Hello,

We supply teaching and diagnostic labs and need a bench thermoshaker: an instrument that keeps closed microtubes at a set temperature while it shakes them round a small level circle. We expect to sell 2,000 a year.

It should take twenty 0.5 ml tubes (7.9 mm body, 10 mm rim, 30 mm long) and twelve 1.5 ml tubes (10.8, 13 and 39 mm) together. A holder for PCR plates will follow, so users must be able to change holders without tools, lifting no more than 1 kg.

Our protocols are written for a circle 2 mm across, the same at every tube, at 300 to 1,250 rpm. The instrument must not wander over the bench. We need anything from 12 °C below room temperature to 95 °C, and 25 to 95 °C within 20 minutes. If the control fails, the holder must not pass 135 °C. Time, speed and temperature are set and read at the front.

It shares a crowded bench with a shelf above: at most 230 mm wide, 260 mm deep and 160 mm high with tubes in, and 4.5 kg. It runs from the 12 V, 5 A desktop supply that we already stock, with a 5.5 x 2.1 mm barrel plug. It gets wiped with 70% ethanol, and spills and dew must not reach the electrics.

Your works cost should stay under 300 euros. You build laboratory instruments in modest batches, so we can fund three large tools at most; everything else has to manage with small, cheap ones. One fitter with hand tools should be able to assemble it.

Please tell us what you would propose.

Kind regards

---

**What has to move, and how hard it pulls**

The tubes, their holder and whatever heats and cools it all orbit. That comes to about 1.04 kg with its centre 97 mm above the bench. I set the range at 250 to 1,400 rpm, so that 1,250 is not the edge. At 1,400 rpm and 1 mm throw the pull is 1.04 x 0.001 x 146.6² = 22 N. The difficulty is less the force than its height.

**A holder that lifts off whole**

The cheapest change of holder would leave the cooler in the machine and swap only a metal block. But then the user remakes the thermal joint each time. A 0.1 mm air gap over a 40 x 40 mm cooler costs 0.0001 / (0.026 x 0.0016) = 2.4 K/W, or 24 K at 10 W, twice the cooling asked for. So well block, heater, Peltier module and heat sink form one unit, clamped for good. It stands on four posts and comes off with four knurled screws and one plug. One post has a 7.1 mm spigot where the others have 6 mm, so the unit fits one way round.

**Thirty-two wells in little metal**

Large and small wells alternate on a 27 x 17 mm grid in an aluminium block 92 x 79 mm. Each tube sits on its cone and its tip hangs 0.3 mm free, so the wall touches metal. Flutes cut from below take out about 75 g between the outer wells, under a closed 3 mm top. The block weighs about 0.37 kg. Rims 1 mm high keep spills out of the wells.

**Heating and cooling on 60 W**

Motor, fan and logic take 9.5 W, which leaves 50 W. Reversing the Peltier module for heating would save the heater. It would need a four-switch bridge, and the module would pump ever less as the block gets hotter. A 50 W foil round the module needs one transistor, and so does the module; the two are never on together. 50 W into 0.37 x 900 = 330 J/K is 9 °C a minute before losses. Heat also leaks back through the module, so I expect about 4.7.

Four screws with disc springs press the module with 4 x 220 / 1,600 = 0.55 MPa. Plastic bushes keep the screws from carrying heat to the sink. An 80 mm fan blows up into fifteen fins, and the air leaves under the cover's skirt. A bimetal cut-out on the block, in series with both heater and module, opens at 120 °C. A second, on the sink, stops the module at 75 °C.

**Carrying a tall load round a small circle**

Rubber legs would be cheap, but the orbit would change with load and speed. A single crank with a link against turning would leave 22 x (97 - 53.5) = 960 N mm of tipping to one bearing 5 mm wide. So three idler eccentrics stand round the drive eccentric, all with 1 mm throw. They make the platform translate, so every well has the same orbit.

Weight alone would not hold the platform down: 10 N at 22.7 mm, the shortest distance to the triangle's side, is 230 N mm. A 45 N wave spring under the drive pin's bearing raises that to 1,250 N mm, above the 960.

**Two weights, because the load is high**

The moving mass times throw is 1,040 g mm. One counterweight at crank height would cancel the force but leave 22 x 52 = 1,140 N mm of rocking. Across the feet that shifts about 9 N from side to side, half of what each pair carries. So I use two:

- The counterweight, opposite the pin at z = 45: 2/3 x (42.5³ - 10.5³) x 7.94 x 0.00785 = 3,140 g mm.
- The lower weight, on the pin's side at z = 20: 2,150 g mm.

Together they cancel 990 of 1,040 g mm, and about 97% of the couple. The price is bearing load: 150 to 245 N on each of the two main bearings, depending on how the pins share the platform's pull. These are therefore the larger 698 size; the other ten are 688. Six loose 6 mm balls in the pulley trim for the tubes.

The mass limit leaves room for ballast, so the chassis is 12.7 mm steel, about 1.5 kg. In aluminium it would be 1 kg lighter, and the casing would sway more.

**The motor goes beside the shaft**

A motor under the drive shaft would put 26 mm where a 10 mm pulley rim can be: 161 mm overall against 160. A slow motor with enough torque would also cost more. A stock 5,000 rpm motor stands in a slot of the chassis and drives by a flat belt from 18 to 60 mm, a ratio of 60.6 / 18.6 = 3.26. At 1,400 rpm it turns at 4,560. The belt's own 9% stretch sets its tension, and it slips if the platform is blocked. A Hall sensor counts the counterweight's passes, so the controller notices a slipping belt.

**Casing, panel and liquids**

The three large tools go to shell, base and block cover. Shell and base are ABS with 2.5 mm walls. The cover is polycarbonate, because its tower stands about 2 mm from a block at 95 °C, where ABS softens. A silicone sponge gasket, squeezed 29%, closes that gap. Curbs 1 mm high surround the openings under the block. The panel slopes at 40 degrees and has a two-line display behind a clear pane and eight keys under a film that is glued to the shell.

**Flat stock and bar for the rest**

At 2,000 a year, laser-cut plate beats castings that need tools. Chassis and platform are cut, then all bearing seats of each are bored in one set-up, because four equal cranks bind if the centres disagree. Both weights, the bracket and the belt hatch are flat outlines. Eccentrics, pulleys, posts and knurled screws are turned from bar. The well block is milled from plate, and the sink is sawn from an extruded comb. Seven retainers and six board lugs per machine justify small dies. Foam parts are cut on steel-rule dies. Motor, fan, bearings, belt, module, heater, sensors, display and switches are bought.

**Order of assembly**

1. Press the bearings into the chassis from below; add retainers and eccentrics.
2. Fit pulley, weights, motor and belt.
3. Set the platform on the pins, then the wave spring, the centre bearing and the end screws.
4. Screw this unit into the base, fit the shell with panel and fan, and close the belt hatch.
5. Build the block from the sink up, add its cover and warning label, plug it in and screw it down.

**Check against the brief**

- Tubes: met, 20 and 12.
- Orbit: 2 mm by geometry at every well; the effect of bearing play is to be tested.
- Speed: the ratio allows 1,400 rpm. Holding the top speed on a 6 W motor, and steady running at 300 rpm, with the motor at 980, are to be tested.
- Temperature: 12 °C below room is to be tested. 25 to 95 °C should take 15 minutes with the wells empty and longer with full tubes, also to be tested. Their 28 g of water and 22 g of polypropylene add 28 x 4.2 + 22 x 1.9 = 160 J/K, and 15 x (330 + 160) / 330 = 22 minutes misses the 20. So the firmware, which is still to be written, must stop the fan during heating, to let the sink warm and less heat leak through the module; whether that saves enough has to be tested, and cooling afterwards will start more slowly.
- Control fault: the cut-out opens at 120 °C; overshoot is to be tested.
- Setting and reading at the front: the display and eight keys are there; the firmware is not part of this design.
- Size: the instrument meets it, 205 x 230 x 145 mm with tubes against 230 x 260 x 160. That leaves 30 mm of depth for the supply's plug at the rear, which a straight plug may exceed. Please tell us its length; if it is too long, an angled plug is needed.
- Mass: met, 3.7 kg against 4.5. Lifting is met too: the block is about 0.85 kg, or 0.9 with full tubes, against 1.
- Change of holder without tools: met. A PCR holder needs about the same mass at about the same height, since the weights are fixed.
- Supply: 59.5 - 3 = 56.5 W by the nominal ratings with the fan stopped for heating, against 60. The heater's tolerance and the motor's starting current could pass that, so the heater must be ordered to draw at most 60 - 6.5 = 53.5 W and the firmware must start the motor first; then it is to be tested. The socket takes the 5.5 x 2.1 mm plug.
- Staying put: to be tested. The feet's resonance lies inside the speed range, near 500 rpm by estimate, and below it the balls gather on the heavy side and add to the shaking. Softer feet, with under (250 / 500)² = 0.25 of the stiffness, must bring it below 250 rpm, where the range begins.
- Ethanol, spills and dew: to be tested, above all the polycarbonate round its screws.
- Large tools: met, three.
- Assembly by one fitter: hand tools, plus a small press for the bearings and a soldering iron for the leads; the time is to be tested.
- Cost: not costed, so the 300 euros are not shown; a priced parts list with assembly time is due before release. The stock motor with belt, the single-transistor heater and the laser-cut plates serve it. Against it, every extra holder carries its own module and sink.

One more weak spot: at 95 °C the open top is a hot surface, and nothing in its look tells the user. So a yellow warning triangle, 23.5 mm wide, is stuck to the front of the cover's tower, beside the place where a hand lifts the block. It warns, but it does not guard. A lid is not in the model yet; whether your labs need one is a question to you, and open until you answer.

design.py (build123d, millimetres) builds the pieces and their assembly, and ends with product, the parts list, where each made piece names the folder of its shop programs. Part 1 of 2:

FILE: design.py
"""Heating and cooling thermoshaker with an exchangeable block for 20 x 0.5 ml and 12 x 1.5 ml tubes."""
import math
from functools import cache

from build123d import *


# Housing; the drive shaft stands at x = y = 0
WALL = 2.5
HALF_W, SPLAY, REAR_Y, NOSE_Y = 102.5, 3, 73, -156  # the sides draw in by SPLAY toward the rear
BOW_R, REAR_R, FRONT_R, EDGE_R, BROW_R = 210, 22, 28, 11, 40
TOP_Z, SEAM_Z, CHIN_Z, FOOT_H = 80, 64, 9, 5
SLOPE, SHELL_DRAFT, BASE_DRAFT = 40, 1.5, 1
SEAM_KNEE_Y, SEAM_R = -86, 32  # from here the seam falls at 45 degrees to the chin
BASE_INSET, BASE_EDGE_R, LAP = 5.6, 4, 1
FLOOR_Z = FOOT_H + WALL
VENT_Y, VENT_PITCH, VENT_W, VENT_H = -50, 7.5, 3.5, 20
VENT_FEET = (41, 41, 41, 40, 37, 31, 24, 16.5)  # the same on the right side
CASE_SCREWS = [(s * x, y, z) for x, y, z in ((83, 53, 64), (87, -106, 36)) for s in (-1, 1)]
FEET = [(s * x, y) for x, y in ((58, 52), (68, -118)) for s in (-1, 1)]
SWITCH_X, SOCKET_X, INLET_Z = -57, -31, 19  # in the rear wall
TAB_PITCH, TAB_REACH, SOCKET_L = 7, 17, 13  # 4.8 spade tabs and a 5.5 x 2.1 barrel socket
HATCH_R, HATCH_END_R, HATCH_LAP, HATCH_T = 36, 18, 10, 0.91  # belt hatch
FAN, FAN_H, FAN_HOLES, FAN_HUB_R, GRILLE_RING_R = 80, 15, 71.5, 16, 27
CURB_H, GATE_Y = 1, -50  # spill curbs and the gate pad under the block

# Inside the bought rocker switch: depths from its pivot, which lies in the rear wall's face
ROCK, ROCKER_L, ROCKER_W, ROCKER_FOOT, TRUNNION_D, TRUNNION_SPAN = 20, 14, 10.3, 2, 2, 12.5
KNIFE_EDGE, CONTACT_TOP, SWITCH_FLOOR, SWITCH_PLAY, TAB_T, TAB_W = 9.5, 6.5, 10, 0.1, 0.8, 4.8
BLADE_T, BLADE_VEE, GROOVE_VEE, GROOVE_H = 0.5, 70, 120, 0.7
SLEEVE_D, SLEEVE_L, PLUNGER_D, PLUNGER_L, PLUNGER_TRAVEL = 4.2, 5.3, 2.5, 4.2, 0.4  # the plunger's length runs to the centre of its ball nose
COIL_D, COIL_WIRE, COIL_FREE, COIL_FITTED = 2.4, 0.35, 7, 4.8  # eight active coils

# Control panel: u across, v up the slope from the overlay's top edge
PANEL = Plane((0, -101, 58), (1, 0, 0), (0, -math.sin(math.radians(SLOPE)), math.cos(math.radians(SLOPE))))
RECESS, OVERLAY_HALF_W, OVERLAY_H, OVERLAY_BOW_R, OVERLAY_T = 2, 82.5, 52, 260, 0.254  # 10 mil film
WINDOW_AT, WINDOW, PANE, PANE_T = (-39, -15), (60, 15), (68, 23), 0.5
KEY_PITCH, KEY_D, KEY_RISE, KEY_TRAVEL = 17, 14, 0.6, 0.3
KEYS = [(16.5 + k * KEY_PITCH, -12 - row * KEY_PITCH) for row in (0, 1) for k in range(4)]
KEY_SWITCH_H, KEY_GAP, KEY_HOLE, PCB_T = 15, 0.1, 16, 1.6  # the gap keeps a pad from leaning on its switch
STEM_TOP = KEY_RISE - KEY_GAP
BOARD_DEPTH = KEY_SWITCH_H - STEM_TOP
BOARD_HALF_W, BOARD_TOP, BOARD_FOOT, BOARD_ROWS = 80, 8, -45, (4, -39)
BOSS_R, PILOT_D = 2.9, 2.4  # for thread-forming screws
LUG_W, LUG_LEG, LUG_EAR, LUG_BEND_R, LUG_HOLE = 8, 5, 4.5, 1.5, 3.2  # bent lugs hold the sloping board to upright bosses; leg and ear run from the bend to their holes
BOARD_SCREWS = [(u, v) for v, places in zip(BOARD_ROWS, ((7.5, 42, 76), (-62, 7.5, 59))) for u in places]
LCD, LCD_HOLES, LCD_LIFT = (80, 36), (75, 31), 3  # standard 16 x 2 character module
LCD_SCREWS = [(WINDOW_AT[0] + a * LCD_HOLES[0] / 2, WINDOW_AT[1] + b * LCD_HOLES[1] / 2) for a in (-1, 1) for b in (-1, 1)]
LCD_PINS_AT = (WINDOW_AT[0] - 12.95, WINDOW_AT[1] + LCD_HOLES[1] / 2)

# Drive
THROW = 1  # a 2 mm orbit
IDLERS = [(-41, 31.5), (41, 31.5), (0, -51)]  # they stand round the load and carry it
CRANKS = [(0, 0), *IDLERS]
BORE, BEARING_D, BEARING_W, SHOULDER_D, LIP_D = 8, 16, 5, 10.4, 14  # ball bearing 688
MAIN_D, MAIN_W = 19, 6
TIGHT, SEAT_LEAD_IN = 0.01, 0.3
SEAT_D, MAIN_SEAT_D, JOURNAL_D = BEARING_D - TIGHT, MAIN_D - TIGHT, BORE - 0.01  # the load runs round the outer rings, so these are pressed and the inner ones slide on
FLOAT_D, FLOAT_DEPTH, WAVE_BORE, WAVE_H = BEARING_D + 0.01, 5.5, 12, 1.5  # only the drive pin's bearing floats, on a wave spring
CHASSIS_Z, CHASSIS_T, CHASSIS_HALF_W, CHASSIS_FRONT, CHASSIS_REAR = 27, 12.7, 80, -63, 53
CHASSIS_TOP = CHASSIS_Z + CHASSIS_T
CHASSIS_SCREWS = [(s * 72, y) for y in (38, -50) for s in (-1, 1)]
SHEET_T, RETAINER_SPAN, RETAINER_WAYS = 1.52, 26, "xyyx"
PLATFORM_Z, PLATFORM_T, ARM_W, BAR_W = 56, 6.35, 14, 8  # PLATFORM_Z is its top face
BODY_D, BODY_FOOT, BODY_TOP, BODY_AF, FLAT, FLAT_W = 13, 40, 48.7, 11, 0.5, 4
PULLEY_Z, PULLEY_W, PULLEY_D, CROWN, HUB_D, HUB_PLAY, HUB_TOP, HUB_HOLE = 6.5, 10, 60, 0.3, 16, 0.04, 24.5, 3.2
# About 1 kg orbits at z = 97. The counterweight opposes the pin and the lower weight goes with it, which cancels both force and couple
WEIGHT_Z, WEIGHT_T, WEIGHT_R, WEIGHT_HUB_R = CHASSIS_TOP + 1, 7.94, 42.5, 10.5
LOWER_Z, LOWER_T, LOWER_R, LOWER_HUB_R = PULLEY_Z + PULLEY_W, 6.35, 40.5, 12
SET_Z = LOWER_Z + LOWER_T / 2
TRACK_D, TRACK_TOP, BALL_D, BALLS, CAP_T, CAP_BOSS_D, CAP_SEAT = 54, 14.5, 6, 6, 1.5, 41, 3.5
MOTOR_X, MOTOR_D, MOTOR_H, MOTOR_SHAFT_D, MOTOR_HOLES, BRACKET_HOLES = 62, 36, 26, 4, 25, 52
PINION_D, PINION_HUB_D, BELT_W, BELT_T, TAKE_UP = 18, 12, 5, 0.6, 2
BELT_Z = PULLEY_Z + PULLEY_W / 2
CAP_D, CAP_RECESS_D, CAP_H = TRACK_D - 0.2, 9, TRACK_TOP - PULLEY_Z
END_GAP, END_WASHER_T, BODY_PLAY = 0.5, 2, 0.02  # the shafts stop short, so that end screws and thick washers clamp the inner rings
PIN_FOOT, DRIVE_PIN_FOOT = PLATFORM_Z - BEARING_W, PLATFORM_Z - FLOAT_DEPTH + WAVE_H
# heights of an eccentric's foot, its journal's shoulder, its pin's shoulder and its top
DRIVE_LEVELS = (TRACK_TOP + END_GAP, CHASSIS_Z + 2 * MAIN_W, DRIVE_PIN_FOOT, DRIVE_PIN_FOOT + BEARING_W - END_GAP)
IDLER_LEVELS = (CHASSIS_Z + END_GAP, CHASSIS_Z + 2 * BEARING_W, PIN_FOOT, PLATFORM_Z - END_GAP)
DRIVE_FLATS = [(-1, BORE, SET_Z), (1, BODY_D, WEIGHT_Z + WEIGHT_T / 2)]  # side, diameter, height
PICKUP, PICKUP_HOLES, PICKUP_GAP = (8, 20, 6), 14, 1  # the speed sensor sees the counterweight pass
PICKUP_AT = Rot(0, 0, -45) * Pos(WEIGHT_R + PICKUP_GAP + PICKUP[0] / 2, 0, CHASSIS_TOP)
HATCH_SCREWS = [(x, s * y) for x, y in ((-29, 29), (MOTOR_X + 12, 19.5)) for s in (1, -1)]
# cable tie mounts: place, and the lead's heading in degrees from -y
TIES, TIE_H = [(-57, 5, FLOOR_Z, 0), (-57, -45, FLOOR_Z, 0), (-74, -68, FLOOR_Z, 90), (86, -34, FLOOR_Z, 0), (62, -29, CHASSIS_TOP, 90)], 3.5
GUIDE, GUIDE_AT, GUIDE_T, GUIDE_LIFT, GUIDE_SLOT = (30, 60), (-63, -8), 3, 12.7, 6  # the fork under the block's plug
GUIDE_Z, BAR_X, GUIDE_TIE = PLATFORM_Z + GUIDE_LIFT, -52.5, (-75.5, -31)
GUIDE_SCREWS = [(BAR_X, -24), (BAR_X, 12)]

# Block, about its own axis
SKIRT, SKIRT_R, SKIRT_Z, FLANGE_Z, SKIRT_DRAFT = (153, 130), 10, 84, 100, 5
TOWER, TOWER_R, TOWER_EDGE_R, TOWER_Z, TOWER_DRAFT, COVER_WALL = (104, 91), 8, 2.5, 133.5, 1.5, 3
MOUTH, LIP_T = (93, 81), 2
LABEL, LABEL_T, LABEL_AT = 25, 0.2, (-27, 5)  # hot surface triangle on the tower's front, placed from the middle of its foot; it leaves the grip free
LIP_GAP, GASKET = 0.5, 3  # the cover seats on the heat sink only: its lip clears the block, and its wall squeezes the gasket by 29%
POSTS = [(a * 59, b * 45) for a in (-1, 1) for b in (-1, 1)]
SPIGOT, KEY_SPIGOT, SPIGOT_H, SPIGOT_CONE, SPIGOT_PLAY = (6, 5), (7.1, 6.6), 4.5, 2, 0.4  # across root and tip; the key enters no other hole
KNOB_D, KNOB_H, KNOB_EDGE_R, COLLAR_D, COLLAR_H = 8, 5.5, 1, 8.8, 0.8
KNOB_SHANK, KNOB_HOLE, RELIEF_D, RELIEF_W, M4_PITCH = 9, 5, 3, 1.5, 0.7
BLOCK, BLOCK_R, RIM_Z, RIM_W, RIM_EDGE, LEAD_IN = (92, 79), 2, 132, 1.15, 0.4, 0.5
BLOCK_TOP = TOWER_Z - LIP_T - LIP_GAP
COLUMN, ROW = 27, 17
SMALL_WELLS = [(a * COLUMN, b * ROW) for a in (-1.5, -0.5, 0.5, 1.5) for b in (-2, -1, 0, 1, 2)]
LARGE_WELLS = [(a * COLUMN, b * ROW) for a in (-1, 0, 1) for b in (-1.5, -0.5, 0.5, 1.5)]
# body, rim, length, and the cone's length, top and tip
SMALL_TUBE = (7.9, 10, 30, 12.5, 7.6, 3.3)  # tube 0.5
LARGE_TUBE = (10.8, 13, 39, 18, 10.5, 4.2)  # tube 1.5
# bore, depth of the tube's tip, width of the room round the tip, and the tube whose cone it bears
SMALL_WELL = (8.1, 23, 4.8, SMALL_TUBE)  # tube 0.5 hole, no deeper than the ball mill reaches
LARGE_WELL = (11.1, 27, 5.6, LARGE_TUBE)  # tube 1.5 hole
TIP_GAP, TIP_R = 0.3, 2.33
WELLS = [(SMALL_WELLS, SMALL_WELL), (LARGE_WELLS, LARGE_WELL)]
PELTIER, PELTIER_T, PEDESTAL_H, HEATER_T, PAD_T = 40, 4, 2, 0.3, 2
SINK_TOP = FLANGE_Z - COVER_WALL
PEDESTAL_Z = SINK_TOP + PELTIER_T
BLOCK_Z, GASKET_Z = PEDESTAL_Z + PEDESTAL_H, TOWER_Z - LIP_T - GASKET
# outside its core the block is fluted from below, under a closed top, so that it heats fast and keeps off the cover
CORE, FLUTE_W, BAY_W, FLUTE_TOP, STEP_Z = (68, 65), 6.35, 16, BLOCK_TOP - 3, BLOCK_Z + 4
FLUTES_Y, BAYS_X = sorted({y for _, y in LARGE_WELLS}), sorted({x for x, _ in LARGE_WELLS})
FRAME, FOAM_T, PAD_H = (100, 87), BLOCK_Z - SINK_TOP, GASKET_Z - BLOCK_Z
SINK, SINK_T, FIN_T, FIN_H, FIN_PITCH = (130, 112), 5, 1.5, 10, 4.5
SINK_Z = SINK_TOP - SINK_T
POST_AF, POST_L = 8, SINK_Z - PLATFORM_Z
FINS = [k * FIN_PITCH for k in range(-8, 9) if abs(k * FIN_PITCH) != COLUMN]  # as wide as the fan blows; two wide gaps take the screws
NOTCH_X, NOTCH_HALF_W, NOTCH_R = -51.5, 28, 5  # clears the terminal board's pins, outside the tower
STACK_SCREWS = [(a * COLUMN, b * ROW) for a in (-1, 1) for b in (-1, 1)]
BUSH_FLANGE, DISCS_H = 1.5, 2
COVER_SCREWS = [(a * COLUMN, b * 50) for a in (-1, 1) for b in (-1, 1)]
LEADS_X, HEATER_Y, CUT_OUT_Y, SENSOR_Y, PELTIER_Y, SINK_CUT_OUT_Y = -41.5, -23, -9.5, 0, 9.5, 20  # where each pair of leads runs
SINK_HOLES = [(STACK_SCREWS, 5), (COVER_SCREWS, 6.2), (POSTS[:3], SPIGOT[0] + SPIGOT_PLAY), (POSTS[3:], KEY_SPIGOT[0] + SPIGOT_PLAY),
              ([(LEADS_X, y) for y in (HEATER_Y, CUT_OUT_Y, SENSOR_Y, PELTIER_Y)], 3.4)]
SENSOR_AT, SENSOR_D, SENSOR_L = (-COLUMN, SENSOR_Y), 3, 10
CUT_OUT, CUT_OUT_AT, SINK_CUT_OUT_AT = (15, 7, 3.5), (-28, CUT_OUT_Y), (-43, 41)
HEATER_TAB, HEATER_TAB_AT = (8, 6, 3), (-29, HEATER_Y)
TERMINAL_X, TERMINAL, TERMINAL_SCREWS = -62, (20, 73), [(-58, 32.5), (-58, -32.5)]
HEADER_X, PADS_X = -63, -54.5

M3_HOLE, M4_HOLE = (0.5, 6.5, 8), (M4_PITCH, 8.5, 10.5)  # blind tapped holes: pitch, thread depth, drill depth
UP, DOWN = (Align.CENTER, Align.CENTER, Align.MIN), (Align.CENTER, Align.CENTER, Align.MAX)


def sine(degrees):
    return math.sin(math.radians(degrees))


def tan(degrees):
    return math.tan(math.radians(degrees))


def at(points, z):
    return Locations([(x, y, z) for x, y in points])


def pair(x, y, span, along):
    return [(x + s * span / 2, y) if along == "x" else (x, y + s * span / 2) for s in (-1, 1)]


CHASSIS_RETAINER_SCREWS = [p for c, way in zip(CRANKS, RETAINER_WAYS) for p in pair(*c, RETAINER_SPAN, way)]
PLATFORM_RETAINER_SCREWS = [p for c in IDLERS for p in pair(*c, RETAINER_SPAN, "x")]
PICKUP_SCREWS = [tuple((PICKUP_AT * Pos(p)).position)[:2] for p in pair(0, 0, PICKUP_HOLES, "y")]
LUG_BENT = Pos(0, LUG_LEG, -LUG_BEND_R) * Rot(-SLOPE, 0, 0) * Pos(0, LUG_EAR, LUG_BEND_R)  # from the hole in a lug's leg to the hole in its ear
LUGS = [PANEL.location * Pos(u, v, -BOARD_DEPTH) * (Pos() if v > 0 else Pos(0, 0, SHEET_T) * Rot(180, 0, 0)) for u, v in BOARD_SCREWS]
LUG_SEATS = [(lug * LUG_BENT * Pos(0, 0, SHEET_T / 2)).position + (0, 0, SHEET_T / 2) for lug in LUGS]
BRACKET_SCREWS = pair(MOTOR_X, 0, BRACKET_HOLES, "y")
FAN_SCREWS = [(a * FAN_HOLES / 2, b * FAN_HOLES / 2) for a in (-1, 1) for b in (-1, 1)]
REAR = Plane((0, REAR_Y - BASE_INSET + (INLET_Z - FOOT_H) * tan(BASE_DRAFT), INLET_Z), (1, 0, 0), (0, 1, -tan(BASE_DRAFT)))
SWITCH_AT, SLEEVE_LEAN = REAR.location * Pos(SWITCH_X, 0, 0), Rot(0, -ROCK / 2, 0)
# The rocker's pivot, the plunger's nose and the blade's knife edge form a toggle, which is straight at half travel
NOSE_RISE = (PLUNGER_D / 2 + BLADE_T) / sine(BLADE_VEE / 2)
BLADE_TILT = math.degrees(math.asin(KNIFE_EDGE * sine(ROCK / 2) / NOSE_RISE)) - ROCK / 2
NOSE_REACH = NOSE_RISE * sine(BLADE_TILT) / sine(ROCK / 2)
PLUNGER_NOSE, COIL_FOOT, COIL_SEAT = (SLEEVE_LEAN * Pos(0, 0, z - NOSE_REACH) for z in (0, PLUNGER_L, PLUNGER_L + COIL_FITTED))


def turned(outline):
    """A round piece from its (radius, z) outline."""
    with BuildPart() as p:
        with BuildSketch(Plane.XZ):
            Polygon(*outline, align=None)
        revolve(axis=Axis.Z)
    return p.part


def tapped(d, pitch, thread, drilled):
    """The room of a blind hole that runs down from z = 0; with no pitch it is only drilled."""
    core = (d - pitch) / 2
    return turned([(0, 0), (d / 2, 0), (d / 2, -thread), (core, -thread), (core, -drilled), (0, -drilled - core * tan(31))])


def seat(d, depth):
    """The room of a bearing seat that runs down from z = 0, with its lead-in."""
    return turned([(0, 0), (d / 2 + SEAT_LEAD_IN, 0), (d / 2, -SEAT_LEAD_IN), (d / 2, -depth), (0, -depth)])


def bowed(half_w, rear, nose, bow_r, rear_r, front_r, splay=0):
    """An outline with a straight back and a bowed front."""
    side = nose + bow_r - math.sqrt(bow_r**2 - half_w**2)
    with BuildSketch() as s:
        with BuildLine():
            Polyline((half_w, side), (half_w - splay, rear), (splay - half_w, rear), (-half_w, side))
            ThreePointArc((-half_w, side), (0, nose), (half_w, side))
        make_face()
        fillet(s.vertices().group_by(Axis.Y)[-1], rear_r)
        fillet(s.vertices().group_by(Axis.Y)[0], front_r)
    return s.sketch


def plan(inset):
    return bowed(HALF_W - inset, REAR_Y - inset, NOSE_Y + inset, BOW_R - inset, REAR_R - inset, FRONT_R - inset, SPLAY)


def fascia(grow=0):
    return bowed(OVERLAY_HALF_W + grow, grow, -OVERLAY_H - grow, OVERLAY_BOW_R + grow, 7 + grow, 12 + grow)


def belt_shape(big_r, small_r):
    """The outline round the drive shaft and the motor shaft."""
    sin = (big_r - small_r) / MOTOR_X
    cos = math.sqrt(1 - sin**2)
    a, b = (big_r * sin, big_r * cos), (MOTOR_X + small_r * sin, small_r * cos)
    with BuildSketch() as s:
        with BuildLine():
            ThreePointArc(a, (-big_r, 0), (a[0], -a[1]))
            Line((a[0], -a[1]), (b[0], -b[1]))
            ThreePointArc((b[0], -b[1]), (MOTOR_X + small_r, 0), b)
            Line(b, a)
        make_face()
    return s.sketch


def under(line, radii):
    """All that lies under a side view's line of (y, z) points with rounded corners."""
    with BuildPart() as p:
        with BuildSketch(Plane.YZ) as s:
            Polygon((line[-1][0], -80), (line[0][0], -80), *line, align=None)
            for corner, r in zip(line[1:], radii):
                fillet(s.vertices().sort_by_distance((*corner, 0))[0], r)
        extrude(amount=160, both=True)
    return p.part


def below_seam(rise=0):
    seam, chin = SEAM_Z + rise, CHIN_Z + rise
    return under([(130, seam), (SEAM_KNEE_Y, seam), (SEAM_KNEE_Y - seam + chin, chin), (-210, chin)], [SEAM_R, 12])


def flared(outline, top, depth):
    """A hollow in the panel with walls at 45 degrees, so that it draws upward; outline is its mouth."""
    with BuildPart() as p:
        with BuildSketch(PANEL.offset(top)):
            add(outline)
        extrude(amount=-depth, taper=45)
    return p.part


@cache
def hood(inset):
    """The shell's solid form, so far inside its outer face."""
    on, top = PANEL.offset(RECESS - inset).origin, TOP_Z - inset
    side_view = [(130, top), (on.Y + (top - on.Z) / tan(SLOPE), top), (-175, on.Z - (on.Y + 175) * tan(SLOPE))]
    with BuildPart() as p:
        with BuildSketch():
            add(plan(inset - CHIN_Z * tan(SHELL_DRAFT)))
        extrude(amount=TOP_Z + 5, taper=SHELL_DRAFT)
        add(under(side_view, [BROW_R - inset]), mode=Mode.INTERSECT)
        roof = [e for f in p.faces() if f.normal_at().Z > 0.5 for e in f.edges()]
        fillet([e for e in roof if roof.count(e) == 1], EDGE_R - inset)
        add(flared(fascia(RECESS + 0.7 + inset * tan(22.5)), RECESS + 0.5 - inset, RECESS + 0.5), mode=Mode.SUBTRACT)
    return p.part


@cache
def tub(inset):
    """The base's solid form, so far inside its outer face."""
    with BuildPart() as p:
        with BuildSketch(Plane.XY.offset(TOP_Z)):
            add(plan(BASE_INSET + inset - (TOP_Z - FOOT_H) * tan(BASE_DRAFT)))
        extrude(amount=FOOT_H + inset - TOP_Z, taper=BASE_DRAFT)
        fillet(p.faces().sort_by(Axis.Z)[0].edges(), BASE_EDGE_R - inset)
    return p.part


def make_shell():
    with BuildSketch() as rebate:
        with Locations(WINDOW_AT):
            RectangleRounded(PANE[0] + 1.4, PANE[1] + 1.4, 3.7)
    with BuildSketch() as openings:
        with Locations(KEYS):
            Circle(KEY_HOLE / 2)
        with Locations(WINDOW_AT):
            RectangleRounded(WINDOW[0] + 2 * WALL + 1, WINDOW[1] + 2 * WALL + 1, 5)
    with BuildPart() as bosses:
        with Locations(CASE_SCREWS):
            Cone(3.6, 3.9, 25, align=UP)
            Cone(1.45, 1.2, 25, align=UP, mode=Mode.SUBTRACT)
        with Locations(LUG_SEATS):
            Cone(BOSS_R, BOSS_R + 0.3, 25, align=UP)
        add(hood(1), mode=Mode.INTERSECT)
    with BuildPart() as pilots:
        with Locations(LUG_SEATS):
            Cone(PILOT_D / 2, PILOT_D / 2 - 0.25, 25, align=UP)
        add(hood(WALL - 0.3), mode=Mode.INTERSECT)
    with BuildPart() as p:
        add(hood(0))
        add(hood(WALL), mode=Mode.SUBTRACT)
        add(below_seam(), mode=Mode.SUBTRACT)
        add(bosses.part)
        add(pilots.part, mode=Mode.SUBTRACT)
        # under the overlay: holes for the key stems, the window and the pane's rebate
        add(flared(openings.sketch, 0, WALL + 0.2), mode=Mode.SUBTRACT)
        add(flared(rebate.sketch, 0, PANE_T), mode=Mode.SUBTRACT)
        # openings under the block for posts, plug and air, each with a curb
        with BuildSketch(Plane.XY.offset(TOP_Z)):
            with Locations(POSTS):
                Circle(9)
            with Locations((HEADER_X, 0)):
                RectangleRounded(19, 35, 4.5)
            Circle(FAN / 2 + 0.5)
            with Locations((0, GATE_Y)):
                Circle(4)
        extrude(amount=CURB_H, taper=10)
        with BuildSketch(Plane.XY.offset(TOP_Z)):
            Circle(FAN / 2 - 1.5)
            Circle(GRILLE_RING_R + 1, mode=Mode.SUBTRACT)
            Circle(GRILLE_RING_R - 1)
            Circle(FAN_HUB_R, mode=Mode.SUBTRACT)
            with PolarLocations(0, 2, 45, 180):
                Rectangle(FAN, 2.5, mode=Mode.SUBTRACT)
            with Locations(POSTS):
                Circle(7)
            with Locations((HEADER_X, 0)):
                RectangleRounded(16, 32, 3)
        extrude(amount=WALL, both=True, mode=Mode.SUBTRACT)
        with at(FAN_SCREWS, TOP_Z):
            CounterSinkHole(2.7, 3.6, WALL + 1, 90)
    return p.part


def base_pillars():
    return [*CASE_SCREWS, *[(x, y, CHASSIS_Z) for x, y in CHASSIS_SCREWS]]


def make_base():
    with BuildPart() as p:
        add(tub(0))
        add(tub(WALL), mode=Mode.SUBTRACT)
        add(below_seam(LAP), mode=Mode.INTERSECT)
        for x, y, top in base_pillars():  # hollow from below, for the screws
            spread = (top - FOOT_H) * tan(0.6)
            with Locations((x, y, FOOT_H)):
                Cone(6 + spread, 6, top - FOOT_H, align=UP)
                Cone(4.1 + spread, 4.1, top - FOOT_H - WALL, align=UP, mode=Mode.SUBTRACT)
                Cylinder(2.2, top - FOOT_H, align=UP, mode=Mode.SUBTRACT)
        with at(HATCH_SCREWS, FOOT_H):
            Cone(3.2, 3, 8.5, align=UP)
            Cone(1.2, 1.1, 6.8, align=UP, mode=Mode.SUBTRACT)
        fillet([e for e in p.edges().filter_by(GeomType.CIRCLE).filter_by_position(Axis.Z, FLOOR_Z, FLOOR_Z) if e.is_closed and abs(e.arc_center.X) < 80], 1)
        with BuildSketch(Plane.XY.offset(FOOT_H)):
            add(belt_shape(HATCH_R, HATCH_END_R))
            with Locations(BRACKET_SCREWS):  # a key reaches the belt's tensioning screws
                Circle(2.5)
        extrude(amount=WALL, mode=Mode.SUBTRACT)
        for side in (-1, 1):
            with BuildSketch(Plane.YZ.offset(side * HALF_W)):
                with Locations([(VENT_Y - k * VENT_PITCH, z + VENT_H / 2) for k, z in enumerate(VENT_FEET)]):
                    SlotOverall(VENT_H, VENT_W, rotation=90)
            extrude(amount=-side * 8.7, mode=Mode.SUBTRACT)
        with BuildSketch(Plane.XZ.offset(-REAR_Y)):
            with Locations((SWITCH_X, INLET_Z)):
                Rectangle(19.8, 12.9)  # cut-out of a 21 x 15 snap-in rocker switch in a wall of 2 to 3
            with Locations((SOCKET_X, INLET_Z)):
                Circle(4.15)
        extrude(amount=10, mode=Mode.SUBTRACT)
    return p.part


def make_bottom_plate():  # the belt hatch, with air slots
    with BuildPart() as p:
        with BuildSketch():
            add(belt_shape(HATCH_R + HATCH_LAP, HATCH_END_R + HATCH_LAP))
            with Locations(HATCH_SCREWS):
                Circle(1.7, mode=Mode.SUBTRACT)
            with Locations((15, 0)), GridLocations(8, 0, 9, 1):
                SlotOverall(36, 3, rotation=90, mode=Mode.SUBTRACT)
        extrude(amount=HATCH_T)
    return p.part


def overlay_blank():
    with BuildSketch() as s:
        add(fascia())
        with Locations(WINDOW_AT):
            RectangleRounded(*WINDOW, 3, mode=Mode.SUBTRACT)
    return s.sketch


def key_pad(inset):
    r = KEY_D / 2 - inset
    return turned([(0, 0), (r, 0), (r - KEY_RISE, KEY_RISE), (0, KEY_RISE)])


def make_overlay():
    """Polycarbonate film with eight embossed key pads."""
    with BuildPart() as p:
        with BuildSketch():
            add(overlay_blank())
        extrude(amount=OVERLAY_T)
        with at(KEYS, OVERLAY_T):
            add(key_pad(0))
        with Locations(KEYS):
            add(key_pad(0.1), mode=Mode.SUBTRACT)
    return p.part


def slab(size, radius, thickness):
    with BuildPart() as p:
        with BuildSketch():
            RectangleRounded(*size, radius)
        extrude(amount=thickness)
    return p.part


def make_pane():
    return slab(PANE, 3, PANE_T)


# Boards, chassis and drive


def make_control_board():
    """Its parts side, +z, faces into the housing, so its y is the panel's -v."""
    with BuildPart() as p:
        with BuildSketch():
            with Locations((0, -(BOARD_TOP + BOARD_FOOT) / 2)):
                RectangleRounded(2 * BOARD_HALF_W, BOARD_TOP - BOARD_FOOT, 3)
            with Locations([(u, -v) for u, v in BOARD_SCREWS]):
                Circle(1.6, mode=Mode.SUBTRACT)
            with Locations([(u, -v) for u, v in LCD_SCREWS]):
                Circle(1.35, mode=Mode.SUBTRACT)
        extrude(amount=PCB_T)
    return p.part


def make_board_lug():
    """The origin is the hole for the board's screw."""
    with BuildPart() as p:
        with BuildSketch(Plane.XZ.offset(-LUG_LEG)):
            Rectangle(LUG_W, SHEET_T, align=(Align.CENTER, Align.MIN))
        revolve(axis=Axis((0, LUG_LEG, -LUG_BEND_R), (-1, 0, 0)), revolution_arc=SLOPE)
        for face, to_bend, hole in ((Plane.XY, LUG_LEG, PILOT_D), (Plane(LUG_BENT), -LUG_EAR, LUG_HOLE)):
            with BuildSketch(face):
                Circle(LUG_W / 2)
                with Locations((0, to_bend / 2)):
                    Rectangle(LUG_W, abs(to_bend))
                Circle(hole / 2, mode=Mode.SUBTRACT)
            extrude(amount=SHEET_T)
    return p.part


def make_terminal_board():
    """Its parts side, +z, faces down."""
    with BuildPart() as p:
        with BuildSketch():
            with Locations((TERMINAL_X, 0)):
                RectangleRounded(*TERMINAL, 2)
            with Locations(TERMINAL_SCREWS):
                Circle(1.6, mode=Mode.SUBTRACT)
        extrude(amount=PCB_T)
    return p.part


def chassis_blank():
    with BuildSketch() as s:
        with Locations((0, (CHASSIS_FRONT + CHASSIS_REAR) / 2)):
            Rectangle(2 * CHASSIS_HALF_W, CHASSIS_REAR - CHASSIS_FRONT)
        fillet(s.vertices().group_by(Axis.Y)[-1], 22)
        fillet(s.vertices().group_by(Axis.Y)[0], 6)
        with Locations((-CHASSIS_HALF_W, 0)):  # room for the block lead's loop
            RectangleRounded(46, 48, 12, mode=Mode.SUBTRACT)
        with Locations((MOTOR_X + 20, 0)):  # the motor stands in this slot
            SlotCenterToCenter(40, MOTOR_D + 4, mode=Mode.SUBTRACT)
        fillet([v for v in s.vertices() if abs(v.X) > CHASSIS_HALF_W - 0.1 and abs(v.Y) < 25], 4)
        with Locations(CRANKS):
            Circle(LIP_D / 2, mode=Mode.SUBTRACT)
    return s.sketch


def make_chassis():
    """Steel plate that doubles as ballast; each seat takes two bearings from below."""
    with BuildPart() as p:
        with BuildSketch():
            add(chassis_blank())
            with Locations(CHASSIS_SCREWS):
                Circle(2, mode=Mode.SUBTRACT)  # M4
            with Locations(PICKUP_SCREWS):
                Circle(1.5, mode=Mode.SUBTRACT)  # M3
        extrude(amount=CHASSIS_T)
        with Locations(CHASSIS_RETAINER_SCREWS + BRACKET_SCREWS):
            add(tapped(3, *M3_HOLE), rotation=(180, 0, 0), mode=Mode.SUBTRACT)
        add(seat(MAIN_SEAT_D, 2 * MAIN_W), rotation=(180, 0, 0), mode=Mode.SUBTRACT)
        with Locations(IDLERS):
            add(seat(SEAT_D, 2 * BEARING_W), rotation=(180, 0, 0), mode=Mode.SUBTRACT)
    return p.part


def platform_blank():
    with BuildSketch() as s:
        for corner in POSTS[:2]:
            SlotCenterPoint((0, 0), corner, ARM_W)
        Rectangle(ARM_W, -IDLERS[2][1], align=(Align.CENTER, Align.MAX))
        with Locations((BAR_X, 0)):  # carries the lead guide
            Rectangle(BAR_W, 80)
        with Locations(CRANKS):
            Circle(BEARING_D / 2 + 4.5)
        with Locations(IDLERS):
            SlotCenterToCenter(RETAINER_SPAN, 9)
            Circle(LIP_D / 2, mode=Mode.SUBTRACT)
        Circle(WAVE_BORE / 2, mode=Mode.SUBTRACT)
    return s.sketch


def make_platform():
    """An open cross, so that the fan above it can draw; z = 0 is its top."""
    with BuildPart() as p:
        with BuildSketch():
            add(platform_blank())
            with Locations(POSTS):
                Circle(2.25, mode=Mode.SUBTRACT)
            with Locations(PLATFORM_RETAINER_SCREWS + GUIDE_SCREWS):
                Circle(1.5, mode=Mode.SUBTRACT)  # M3
        extrude(amount=-PLATFORM_T)
        add(seat(FLOAT_D, FLOAT_DEPTH), mode=Mode.SUBTRACT)
        with Locations(IDLERS):
            add(seat(SEAT_D, BEARING_W), mode=Mode.SUBTRACT)
    return p.part


def make_lead_guide():
    """It orbits with the block. The lead is tied to it, and its slack slides through the fork, on which the loose plug stands."""
    with BuildPart() as p:
        with BuildSketch() as s:
            with Locations(GUIDE_AT):
                Rectangle(*GUIDE)
            with Locations((HEADER_X, 10)):
                SlotCenterToCenter(36, GUIDE_SLOT, rotation=90, mode=Mode.SUBTRACT)
            fillet(s.vertices().group_by(Axis.Y)[0] + s.vertices().group_by(Axis.Y)[-1], 3)
            with Locations(GUIDE_SCREWS):
                Circle(1.7, mode=Mode.SUBTRACT)
            with Locations((GUIDE_TIE[0] + 4.5, GUIDE_TIE[1])):  # for the tie
                Circle(2, mode=Mode.SUBTRACT)
        extrude(amount=GUIDE_T)
    return p.part


def make_retainer():
    with BuildPart() as p:
        with BuildSketch() as s:
            Circle(10.5)
            SlotCenterToCenter(RETAINER_SPAN, 8)
            fillet([v for v in s.vertices() if 9 < abs(v.X) < 10], 3)
            Circle(LIP_D / 2, mode=Mode.SUBTRACT)
            with Locations(pair(0, 0, RETAINER_SPAN, "x")):
                Circle(1.7, mode=Mode.SUBTRACT)
        extrude(amount=SHEET_T)
    return p.part


def make_motor_bracket():
    with BuildPart() as p:
        with BuildSketch():
            RectangleRounded(20, BRACKET_HOLES + 10, 6)
            Circle(5, mode=Mode.SUBTRACT)
            with Locations(pair(0, 0, MOTOR_HOLES, "y")):
                Circle(1.7, mode=Mode.SUBTRACT)
            with Locations(pair(-TAKE_UP / 2, 0, BRACKET_HOLES, "y")):
                SlotCenterToCenter(TAKE_UP, 3.4, mode=Mode.SUBTRACT)  # sets the belt's stretch; its end keeps the motor off the counterweight
        extrude(amount=SHEET_T)
    return p.part


def eccentric(foot, journal_top, pin_foot, top):
    r, shoulder, body = JOURNAL_D / 2, SHOULDER_D / 2, (BODY_D - BODY_PLAY) / 2
    with BuildPart() as p:
        add(turned([(0, foot), (r - 0.3, foot), (r, foot + 0.3), (r, journal_top), (shoulder, journal_top), (shoulder, BODY_FOOT),
                    (body, BODY_FOOT), (body, BODY_TOP), (0, BODY_TOP)]))
        with Locations((THROW, 0, 0)):
            add(turned([(0, BODY_TOP), (shoulder, BODY_TOP), (shoulder, pin_foot), (r, pin_foot), (r, top - 0.3), (r - 0.3, top), (0, top)]))
        with Locations(Pos(THROW, 0, top), Pos(0, 0, foot) * Rot(180, 0, 0)):
            add(tapped(4, *M4_HOLE), mode=Mode.SUBTRACT)
    return p.part


def make_drive_eccentric():
    with BuildPart() as p:
        add(eccentric(*DRIVE_LEVELS))
        with Locations([(side * d / 2, 0, z) for side, d, z in DRIVE_FLATS]):
            Box(2 * FLAT, BODY_D, FLAT_W, mode=Mode.SUBTRACT)
    return p.part


def make_idler_eccentric():
    """A spanner holds it by its flats while the end screws are tightened."""
    with BuildPart() as p:
        add(eccentric(*IDLER_LEVELS))
        Box(2 * BODY_D, BODY_AF, PLATFORM_Z, align=UP, mode=Mode.INTERSECT)
    return p.part


def weight_blank(r, hub_r):
    with BuildSketch() as s:
        Circle(r)
        Rectangle(r, 2 * r, align=(Align.MIN, Align.CENTER), mode=Mode.SUBTRACT)
        Circle(hub_r)
        fillet([v for v in s.vertices() if abs(v.X) < 0.1], 2)
    return s.sketch


def weight(r, hub_r, bore, thickness):
    """A half disc toward -x, with a set screw on the other side."""
    with BuildPart() as p:
        with BuildSketch():
            add(weight_blank(r, hub_r))
            Circle(bore / 2, mode=Mode.SUBTRACT)
        extrude(amount=thickness)
        with Locations((0, 0, thickness / 2)):
            Cylinder(1.5, r, rotation=(0, 90, 0), align=UP, mode=Mode.SUBTRACT)  # M3
    return p.part


def make_counterweight():
    """3,140 g mm, opposite the crank pin."""
    return weight(WEIGHT_R, WEIGHT_HUB_R, BODY_D, WEIGHT_T)


def make_lower_weight():
    """2,150 g mm, on the pin's side. It sits on the pulley's hub, and its set screw keys both to the shaft."""
    return weight(LOWER_R, LOWER_HUB_R, HUB_D, LOWER_T)


def crowned(d, inner, outer, hole):
    """A pulley with a crowned rim and a hole for a set screw; its outline runs from the rim's foot through inner and outer to the rim's top."""
    foot, top = (d / 2 - CROWN, PULLEY_Z), (d / 2 - CROWN, PULLEY_Z + PULLEY_W)
    with BuildPart() as p:
        with BuildSketch(Plane.XZ):
            with BuildLine():
                Polyline(foot, *inner, *outer, top)
                ThreePointArc(top, (d / 2, BELT_Z), foot)
            make_face()
        revolve(axis=Axis.Z)
        with Locations((0, 0, SET_Z)):
            Cylinder(hole / 2, d, rotation=(0, 90, 0), align=UP, mode=Mode.SUBTRACT)
    return p.part


def make_pulley():
    """The hollow underneath is the track of the ball balancer, which trims for the load of tubes."""
    hub = (HUB_D - HUB_PLAY) / 2
    return crowned(PULLEY_D, [(TRACK_D / 2, PULLEY_Z), (TRACK_D / 2, TRACK_TOP), (BORE / 2, TRACK_TOP), (BORE / 2, CHASSIS_Z)],
                   [(SHOULDER_D / 2, CHASSIS_Z), (SHOULDER_D / 2, HUB_TOP), (hub, HUB_TOP), (hub, PULLEY_Z + PULLEY_W)], HUB_HOLE)


def make_motor_pulley():
    return crowned(PINION_D, [(MOTOR_SHAFT_D / 2, PULLEY_Z), (MOTOR_SHAFT_D / 2, HUB_TOP)],
                   [(PINION_HUB_D / 2, HUB_TOP), (PINION_HUB_D / 2, PULLEY_Z + PULLEY_W)], 3)  # M3


def make_balancer_cap():
    with BuildPart() as p:
        Cylinder(CAP_D / 2, CAP_T, align=UP)
        Cylinder(CAP_BOSS_D / 2, CAP_H, align=UP)
        Cylinder(CAP_RECESS_D / 2, CAP_SEAT, align=UP, mode=Mode.SUBTRACT)
        Hole(2.25)
    return p.part


def post(root, tip):
    """Its coned spigot finds a hole of the heat sink."""
    top = POST_L + SPIGOT_H
    with BuildPart() as p:
        with BuildSketch():
            RegularPolygon(POST_AF / 2, 6, major_radius=False)
        extrude(amount=POST_L)
        add(turned([(0, POST_L), (root / 2, POST_L), (root / 2, top - SPIGOT_CONE), (tip / 2, top), (0, top)]))
        with Locations(Pos(0, 0, top), Rot(180, 0, 0)):
            add(tapped(4, *M4_HOLE), mode=Mode.SUBTRACT)
    return p.part


def make_post():
    return post(*SPIGOT)


def make_key_post():
    return post(*KEY_SPIGOT)


# Block


def make_knurled_screw():
    """The head takes its knurl on the lathe."""
    with BuildPart() as p:
        Cylinder(KNOB_D / 2, KNOB_H, align=UP)
        fillet(p.edges().sort_by(Axis.Z)[-1], KNOB_EDGE_R)
        Cylinder(COLLAR_D / 2, COLLAR_H, align=UP)
        add(turned([(0, 0), (0, -KNOB_SHANK), (1.5, -KNOB_SHANK), (2, 0.5 - KNOB_SHANK), (2, -RELIEF_W), (RELIEF_D / 2, -RELIEF_W), (RELIEF_D / 2, 0)]))  # M4
    return p.part


@cache
def cover_form(inset):
    """The block cover's solid form, so far inside its outer face."""
    with BuildPart() as p:
        with BuildSketch(Plane.XY.offset(SKIRT_Z)):
            RectangleRounded(SKIRT[0] - 2 * inset, SKIRT[1] - 2 * inset, SKIRT_R - inset)
        extrude(amount=FLANGE_Z - inset - SKIRT_Z, taper=SKIRT_DRAFT)
        fillet(p.faces().sort_by(Axis.Z)[-1].edges(), 3.5 - inset)
        with BuildSketch(Plane.XY.offset(FLANGE_Z - inset)):
            RectangleRounded(TOWER[0] - 2 * inset, TOWER[1] - 2 * inset, TOWER_R - inset)
        extrude(amount=TOWER_Z - min(inset, LIP_T) - FLANGE_Z + inset, taper=TOWER_DRAFT)
        fillet(p.faces().filter_by(Plane.XY).sort_by(Axis.Z)[1].inner_wires()[0].edges(), 1.5)
        if inset < LIP_T:
            fillet(p.faces().sort_by(Axis.Z)[-1].edges(), TOWER_EDGE_R - inset)
    return p.part


def make_cover():
    with BuildPart() as p:
        add(cover_form(0))
        add(cover_form(COVER_WALL), mode=Mode.SUBTRACT)
        with BuildSketch(Plane.XY.offset(TOWER_Z)):
            RectangleRounded(*MOUTH, 4.5)
        extrude(amount=-LIP_T, mode=Mode.SUBTRACT)
        with at(POSTS, FLANGE_Z):
            Hole(KNOB_HOLE / 2, COVER_WALL + 1)
        with at(COVER_SCREWS, SINK_Z):  # bosses that locate the heat sink
            Cone(2.75, 2.85, SINK_T, align=UP)
            Cone(1.25, 1.18, 6.5, align=UP, mode=Mode.SUBTRACT)
    return p.part


def well_depths(bore, seat_depth, neck, tube_sizes):
    """How far under a well's rim its cone begins and ends, and its floor lies."""
    *_, cone, waist, tip = tube_sizes
    return *(seat_depth - cone * (d - tip) / (waist - tip) for d in (bore, neck)), seat_depth + TIP_GAP


def well(bore, seat_depth, neck, tube_sizes):
    """The room of one well, with z = 0 at its rim. The tube sits on its cone, and its tip hangs free."""
    r, (straight, cone_end, depth) = bore / 2, well_depths(bore, seat_depth, neck, tube_sizes)
    with BuildPart() as p:
        with BuildSketch(Plane.XZ) as s:
            Polygon((0, 0), (0, -depth), (neck / 2, -depth), (neck / 2, -cone_end), (r, -straight), (r, -LEAD_IN), (r + LEAD_IN, 0), align=None)
            fillet(s.vertices().sort_by_distance((neck / 2, -depth, 0))[0], TIP_R)
        revolve(axis=Axis.Z)
    return p.part


def make_well_block():
    with BuildPart() as p:
        with BuildSketch(Plane.XY.offset(STEP_Z)):
            RectangleRounded(*BLOCK, BLOCK_R)
        extrude(amount=BLOCK_TOP - STEP_Z)
        with Locations((0, 0, BLOCK_Z)):
            Box(CORE[0], BLOCK[1], STEP_Z - BLOCK_Z, align=UP)
            Box(PELTIER, PELTIER, PEDESTAL_H, align=DOWN)
        with BuildSketch(Plane.XY.offset(BLOCK_Z)):
            with Locations([(s * (CORE[0] + BAY_W) / 2, y) for y in FLUTES_Y for s in (-1, 1)]):
                SlotOverall(BAY_W, FLUTE_W)
            with Locations([(x, s * (CORE[1] + BAY_W) / 2) for x in BAYS_X for s in (-1, 1)]):
                RectangleRounded(BAY_W, BAY_W, FLUTE_W / 2)
        extrude(amount=FLUTE_TOP - BLOCK_Z, mode=Mode.SUBTRACT)
        for places, sizes in WELLS:
            r, foot = sizes[0] / 2 + RIM_W, BLOCK_TOP - RIM_Z
            with at(places, RIM_Z):
                add(turned([(0, foot), (r, foot), (r, -RIM_EDGE), (r - RIM_EDGE, 0), (0, 0)]))
                add(well(*sizes), mode=Mode.SUBTRACT)
        with at(STACK_SCREWS, BLOCK_Z):
            add(tapped(3, *M3_HOLE), rotation=(180, 0, 0), mode=Mode.SUBTRACT)
        with at([SENSOR_AT], BLOCK_Z):
            add(tapped(SENSOR_D + 0.1, 0, SENSOR_L, SENSOR_L + 0.5), rotation=(180, 0, 0), mode=Mode.SUBTRACT)
    return p.part


# Under the block's cover


def make_gasket():
    """Seals the block's top edge to the tower, so that spills and dew stay on the face that is wiped."""
    with BuildPart() as p:
        with BuildSketch():
            RectangleRounded(BLOCK[0] + 2 * GASKET, BLOCK[1] + 2 * GASKET, BLOCK_R + GASKET)
            RectangleRounded(*BLOCK, BLOCK_R, mode=Mode.SUBTRACT)
        extrude(amount=GASKET)
    return p.part


def sink_section():
    with BuildSketch() as s:
        Rectangle(SINK[0], SINK_T, align=(Align.CENTER, Align.MIN))
        with Locations([(x, 0) for x in FINS]):
            Rectangle(FIN_T, FIN_H, align=(Align.CENTER, Align.MAX))
    return s.sketch


def make_heat_sink():
    """z = 0 is the root of the fins."""
    with BuildPart() as p:
        with BuildSketch(Plane.XZ):
            add(sink_section())
        extrude(amount=SINK[1] / 2, both=True)
        with BuildSketch():
            with Locations((NOTCH_X, 0)):
                RectangleRounded(50, 2 * NOTCH_HALF_W, NOTCH_R, align=(Align.MAX, Align.CENTER))
            for places, d in [*SINK_HOLES, (TERMINAL_SCREWS, 3)]:
                with Locations(places):
                    Circle(d / 2)
        extrude(amount=FIN_H, both=True, mode=Mode.SUBTRACT)
    return p.part


def make_foam_frame():
    """Locates the Peltier module and backs the heater. Stuck to the sink and pressed into the tower all round, it keeps room air off the cold side."""
    with BuildPart() as p:
        with BuildSketch() as s:
            RectangleRounded(*FRAME, 6)
            Rectangle(PELTIER, PELTIER, mode=Mode.SUBTRACT)
            with Locations((-PELTIER / 2, 0)):  # room for the cut-out and the leads
                Rectangle((FRAME[0] - PELTIER) / 2 - FOAM_T, 2 * NOTCH_HALF_W, align=(Align.MAX, Align.CENTER), mode=Mode.SUBTRACT)
            with Locations((0, ROW), (0, -ROW)):  # for the stack screws
                Rectangle(2 * COLUMN + FOAM_T, FOAM_T, mode=Mode.SUBTRACT)
            fillet(s.face().inner_wires()[0].vertices(), 0.5)
        extrude(amount=FOAM_T)
    return p.part


def make_long_foam():
    return slab((BLOCK[0] - 4, PAD_H), 1, PAD_T)


def make_short_foam():
    return slab((BLOCK[1] - 4, PAD_H), 1, PAD_T)


# Bought parts


def ring(bore, outside, height):
    return turned([(bore / 2, 0), (outside / 2, 0), (outside / 2, height), (bore / 2, height)])


def bearing_rings(shoulder, outside, width):
    inner = ring(BORE, shoulder, width) + Pos(0, 0, width / 2 - 1) * ring(BORE, shoulder + 2.5, 2)
    return inner, ring(shoulder + 0.4, outside, width) - Pos(0, 0, width / 2 - 1.03) * ring(BORE, shoulder + 2.56, 2.06)


def screw(d, length, head_d, head_h):
    return turned([(0, -length), (d / 2, -length), (d / 2, 0), (head_d / 2, 0), (head_d / 2, head_h / 3), (head_d / 3.5, head_h), (0, head_h)])


def nut(d, flats, height):
    with BuildPart() as p:
        with BuildSketch():
            RegularPolygon(flats / 2, 6, major_radius=False)
            Circle(d / 2, mode=Mode.SUBTRACT)
        extrude(amount=height)
    return p.part


def tube(d, rim, length, cone, cone_top, tip):
    """A closed snap-cap microtube, standing on z = 0."""
    r, waist = d / 2, cone_top / 2
    with BuildPart() as p:
        with BuildSketch(Plane.XZ) as s:
            Polygon((0, 0), (tip / 2, 0), (waist, cone), (r, length - 1.2), (rim / 2, length - 1.2), (rim / 2, length), (0, length),
                    (0, length - 0.5), (r - 0.8, length - 0.5), (waist - 0.7, cone), (tip / 2 - 0.7, 1), (0, 1), align=None)
            fillet(s.vertices().sort_by_distance((tip / 2, 0, 0))[0], tip / 2)
        revolve(axis=Axis.Z)
        with BuildSketch(Plane.XY.offset(length)):
            Circle(rim / 2 - 0.3)
            with Locations((rim / 4, 0)):
                Ellipse(rim / 4 + 2.3, rim / 3)  # thumb tab
            Circle(r - 1.5, mode=Mode.SUBTRACT)
        extrude(amount=0.8)
        with BuildSketch(Plane.XZ):  # hinge loop
            with Locations((-rim / 2 - 1.3, length - 0.3)):
                SlotOverall(5, 2.2)
                SlotOverall(3.6, 1.2, mode=Mode.SUBTRACT)
        extrude(amount=rim / 6, both=True)
    return p.part


def make_motor():
    with BuildPart() as p:
        Cylinder(MOTOR_D / 2, MOTOR_H, align=UP)
        Cylinder(MOTOR_SHAFT_D / 2 + 0.05, 10, align=UP, mode=Mode.SUBTRACT)
        with Locations(pair(0, 0, MOTOR_HOLES, "y")):
            Cylinder(1.5, 6, align=UP, mode=Mode.SUBTRACT)
    return p.part


def make_motor_shaft():
    with BuildPart() as p:
        with Locations((0, 0, 10)):
            Cylinder(MOTOR_SHAFT_D / 2, 28, align=DOWN)
        with Locations((MOTOR_SHAFT_D / 2, 0, -2)):
            Box(2 * FLAT, MOTOR_SHAFT_D, 16, align=DOWN, mode=Mode.SUBTRACT)
    return p.part


def make_belt():
    with BuildPart() as p:
        with BuildSketch():
            add(belt_shape(PULLEY_D / 2 + BELT_T, PINION_D / 2 + BELT_T))
            add(belt_shape(PULLEY_D / 2, PINION_D / 2), mode=Mode.SUBTRACT)
        extrude(amount=BELT_W / 2, both=True)
    return p.part

def make_fan():
    with BuildPart() as p:
        with BuildSketch():
            RectangleRounded(FAN, FAN, 4)
            Circle(FAN / 2 - 1.5, mode=Mode.SUBTRACT)
            Circle(FAN_HUB_R)
            with PolarLocations(0, 2, 45, 180):
                Rectangle(FAN, 2.5)
            with Locations(FAN_SCREWS):
                Circle(2.15, mode=Mode.SUBTRACT)
        extrude(amount=-FAN_H)
    return p.part


def make_display():
    """z = 0 is the underside of its board; the pin header reaches down to the control board."""
    with BuildPart() as p:
        with BuildSketch():
            Rectangle(*LCD)
            with GridLocations(*LCD_HOLES, 2, 2):
                Circle(1.45, mode=Mode.SUBTRACT)
        extrude(amount=PCB_T)
        Box(71, 24, PCB_T + 7, align=UP)
        with Locations((LCD_PINS_AT[0] - WINDOW_AT[0], LCD_HOLES[1] / 2)):
            Box(40.6, 2.5, LCD_LIFT, align=DOWN)
    return p.part


def make_key_switch():
    with BuildPart() as p:
        Box(6, 6, 3.6, align=UP)
        with Locations((0, 0, 1.5 - KEY_TRAVEL)):
            Cylinder(1.8, 3, align=UP, mode=Mode.SUBTRACT)
    return p.part


def make_power_switch():
    """The feed tab, at +x, has a grooved foot that the blade stands in; the head of the load tab is the fixed contact."""
    with BuildPart() as p:
        Box(21, 15, 2, align=UP)
        Box(19.6, 12.7, 11, align=DOWN)
        with Locations((0, 0, -WALL - 0.1)):  # snap lugs
            Box(20.8, 6, 2, align=DOWN)
        with Locations((0, 0, -ROCKER_FOOT - SWITCH_PLAY)):  # this floor takes the finger once the blade has landed
            Box(16.8, ROCKER_W + SWITCH_PLAY, 6, align=UP, mode=Mode.SUBTRACT)
        Box(TAB_PITCH + TAB_T, TAB_W, SWITCH_FLOOR, align=DOWN, mode=Mode.SUBTRACT)
        Cylinder((TRUNNION_D + SWITCH_PLAY) / 2, 15, rotation=(90, 0, 0), mode=Mode.SUBTRACT)
        with at(pair(0, 0, TAB_PITCH, "x"), -CONTACT_TOP):
            Box(TAB_T, TAB_W, TAB_REACH - CONTACT_TOP, align=DOWN)
        with BuildSketch(Plane.XZ):
            half, top = GROOVE_H * tan(GROOVE_VEE / 2), GROOVE_H - KNIFE_EDGE
            Polygon((0, -KNIFE_EDGE), (-half, top), (-half, -SWITCH_FLOOR), (TAB_PITCH / 2, -SWITCH_FLOOR), (TAB_PITCH / 2, top), (half, top), align=None)
        extrude(amount=TAB_W / 2, both=True)
    return p.part


def make_rocker():
    """Its sleeve holds the spring and the plunger."""
    end, keel = ROCKER_L / 2, ROCKER_FOOT * tan(ROCK / 2)
    with BuildPart() as p:
        with BuildSketch(Plane.XZ):
            Polygon((-end, -ROCKER_FOOT), (keel, -ROCKER_FOOT), (end, (end - keel) * tan(ROCK) - ROCKER_FOOT), (end, 5.5), (0, 3.2), (-end, 2.8), align=None)
        extrude(amount=ROCKER_W / 2, both=True)
        Cylinder(TRUNNION_D / 2, TRUNNION_SPAN, rotation=(90, 0, 0))
        with Locations(SLEEVE_LEAN):
            Cylinder(SLEEVE_D / 2, SLEEVE_L, align=DOWN)
        with Locations(COIL_SEAT):
            Cylinder((PLUNGER_D + SWITCH_PLAY) / 2, COIL_FITTED + PLUNGER_L, align=DOWN, mode=Mode.SUBTRACT)
    return p.part


def make_rocker_plunger():
    with BuildPart() as p:
        Cylinder(PLUNGER_D / 2, PLUNGER_L, align=UP)
        Sphere(PLUNGER_D / 2)
    return p.part


def make_contact_blade():
    """A V that rocks on its knife edge, with the plunger's nose in its hollow, until an arm lands on a tab."""
    arm = (TAB_PITCH - TAB_T) / 2 / sine(BLADE_VEE / 2 + BLADE_TILT)
    with BuildPart() as p:
        with BuildSketch(Plane.XZ):
            with Locations(Rot(0, 0, -BLADE_VEE / 2)):
                Rectangle(BLADE_T, arm, align=(Align.MAX, Align.MIN))
            split(bisect_by=Plane.YZ)
            mirror(about=Plane.YZ)
        extrude(amount=TAB_W / 2 - SWITCH_PLAY, both=True)
    return p.part


def make_heater():
    """A C of etched foil close round the module, which draws most of the heat; z = 0 is its bonded face."""
    with BuildPart() as p:
        with BuildSketch():
            RectangleRounded(CORE[0] - 1, CORE[1] - 1, BLOCK_R)
            Rectangle(PELTIER + 1, PELTIER + 1, mode=Mode.SUBTRACT)
            with Locations(CUT_OUT_AT):
                Rectangle(CUT_OUT[0] + 1, CUT_OUT[1] + 1, mode=Mode.SUBTRACT)
            with Locations(*STACK_SCREWS, SENSOR_AT):
                Circle(2.5, mode=Mode.SUBTRACT)
        extrude(amount=-HEATER_T)
        with Locations(HEATER_TAB_AT):
            Box(*HEATER_TAB, align=DOWN)
    return p.part


def make_speed_sensor():
    with BuildPart() as p:
        Box(*PICKUP, align=UP)
        with Locations(pair(0, 0, PICKUP_HOLES, "y")):
            Hole(1.6)
    return p.part


def make_tie_mount():
    with BuildPart() as p:
        Box(12, 12, 1, align=UP)
        Box(6, 8, TIE_H, align=UP)
        with Locations((0, 0, 1)):
            Box(6, 4, 1.4, align=UP, mode=Mode.SUBTRACT)
    return p.part


def make_warning_label():
    """A triangle that stands on y = 0."""
    with BuildPart() as p:
        with BuildSketch() as s:
            Polygon((-LABEL / 2, 0), (LABEL / 2, 0), (0, LABEL * sine(60)), align=None)
            fillet(s.vertices(), 1)
        extrude(amount=LABEL_T)
    return p.part


if __name__ == "__main__":
    FLIP, ORBIT, ON_PANEL = Rot(180, 0, 0), Pos(THROW, 0, 0), PANEL.location
    BOARD_FACE, UNDER_CHASSIS, OVER_PLATFORM = -BOARD_DEPTH - PCB_T, CHASSIS_Z - SHEET_T, PLATFORM_Z + SHEET_T
    TUBE_TURN = Rot(0, 0, -20)
    GREEN, YELLOW, PINK = SMALL_WELLS[:5], SMALL_WELLS[-5:], LARGE_WELLS[4:8]
    PINS = [ORBIT * Pos(0, 0, DRIVE_PIN_FOOT), *[ORBIT * Pos(x, y, PIN_FOOT) for x, y in IDLERS]]
    BEARINGS = [Pos(x, y, CHASSIS_Z + k * BEARING_W) for x, y in IDLERS for k in (1, 0)] + PINS
    MAIN_BEARINGS = [Pos(0, 0, CHASSIS_Z + k * MAIN_W) for k in (1, 0)]
    SHAFT_ENDS = [pin * Pos(0, 0, BEARING_W) for pin in PINS] + [Pos(x, y, CHASSIS_Z) * FLIP for x, y in IDLERS]

    retainer, idler, plain_post, knurled_screw, lug = make_retainer(), make_idler_eccentric(), make_post(), make_knurled_screw(), make_board_lug()
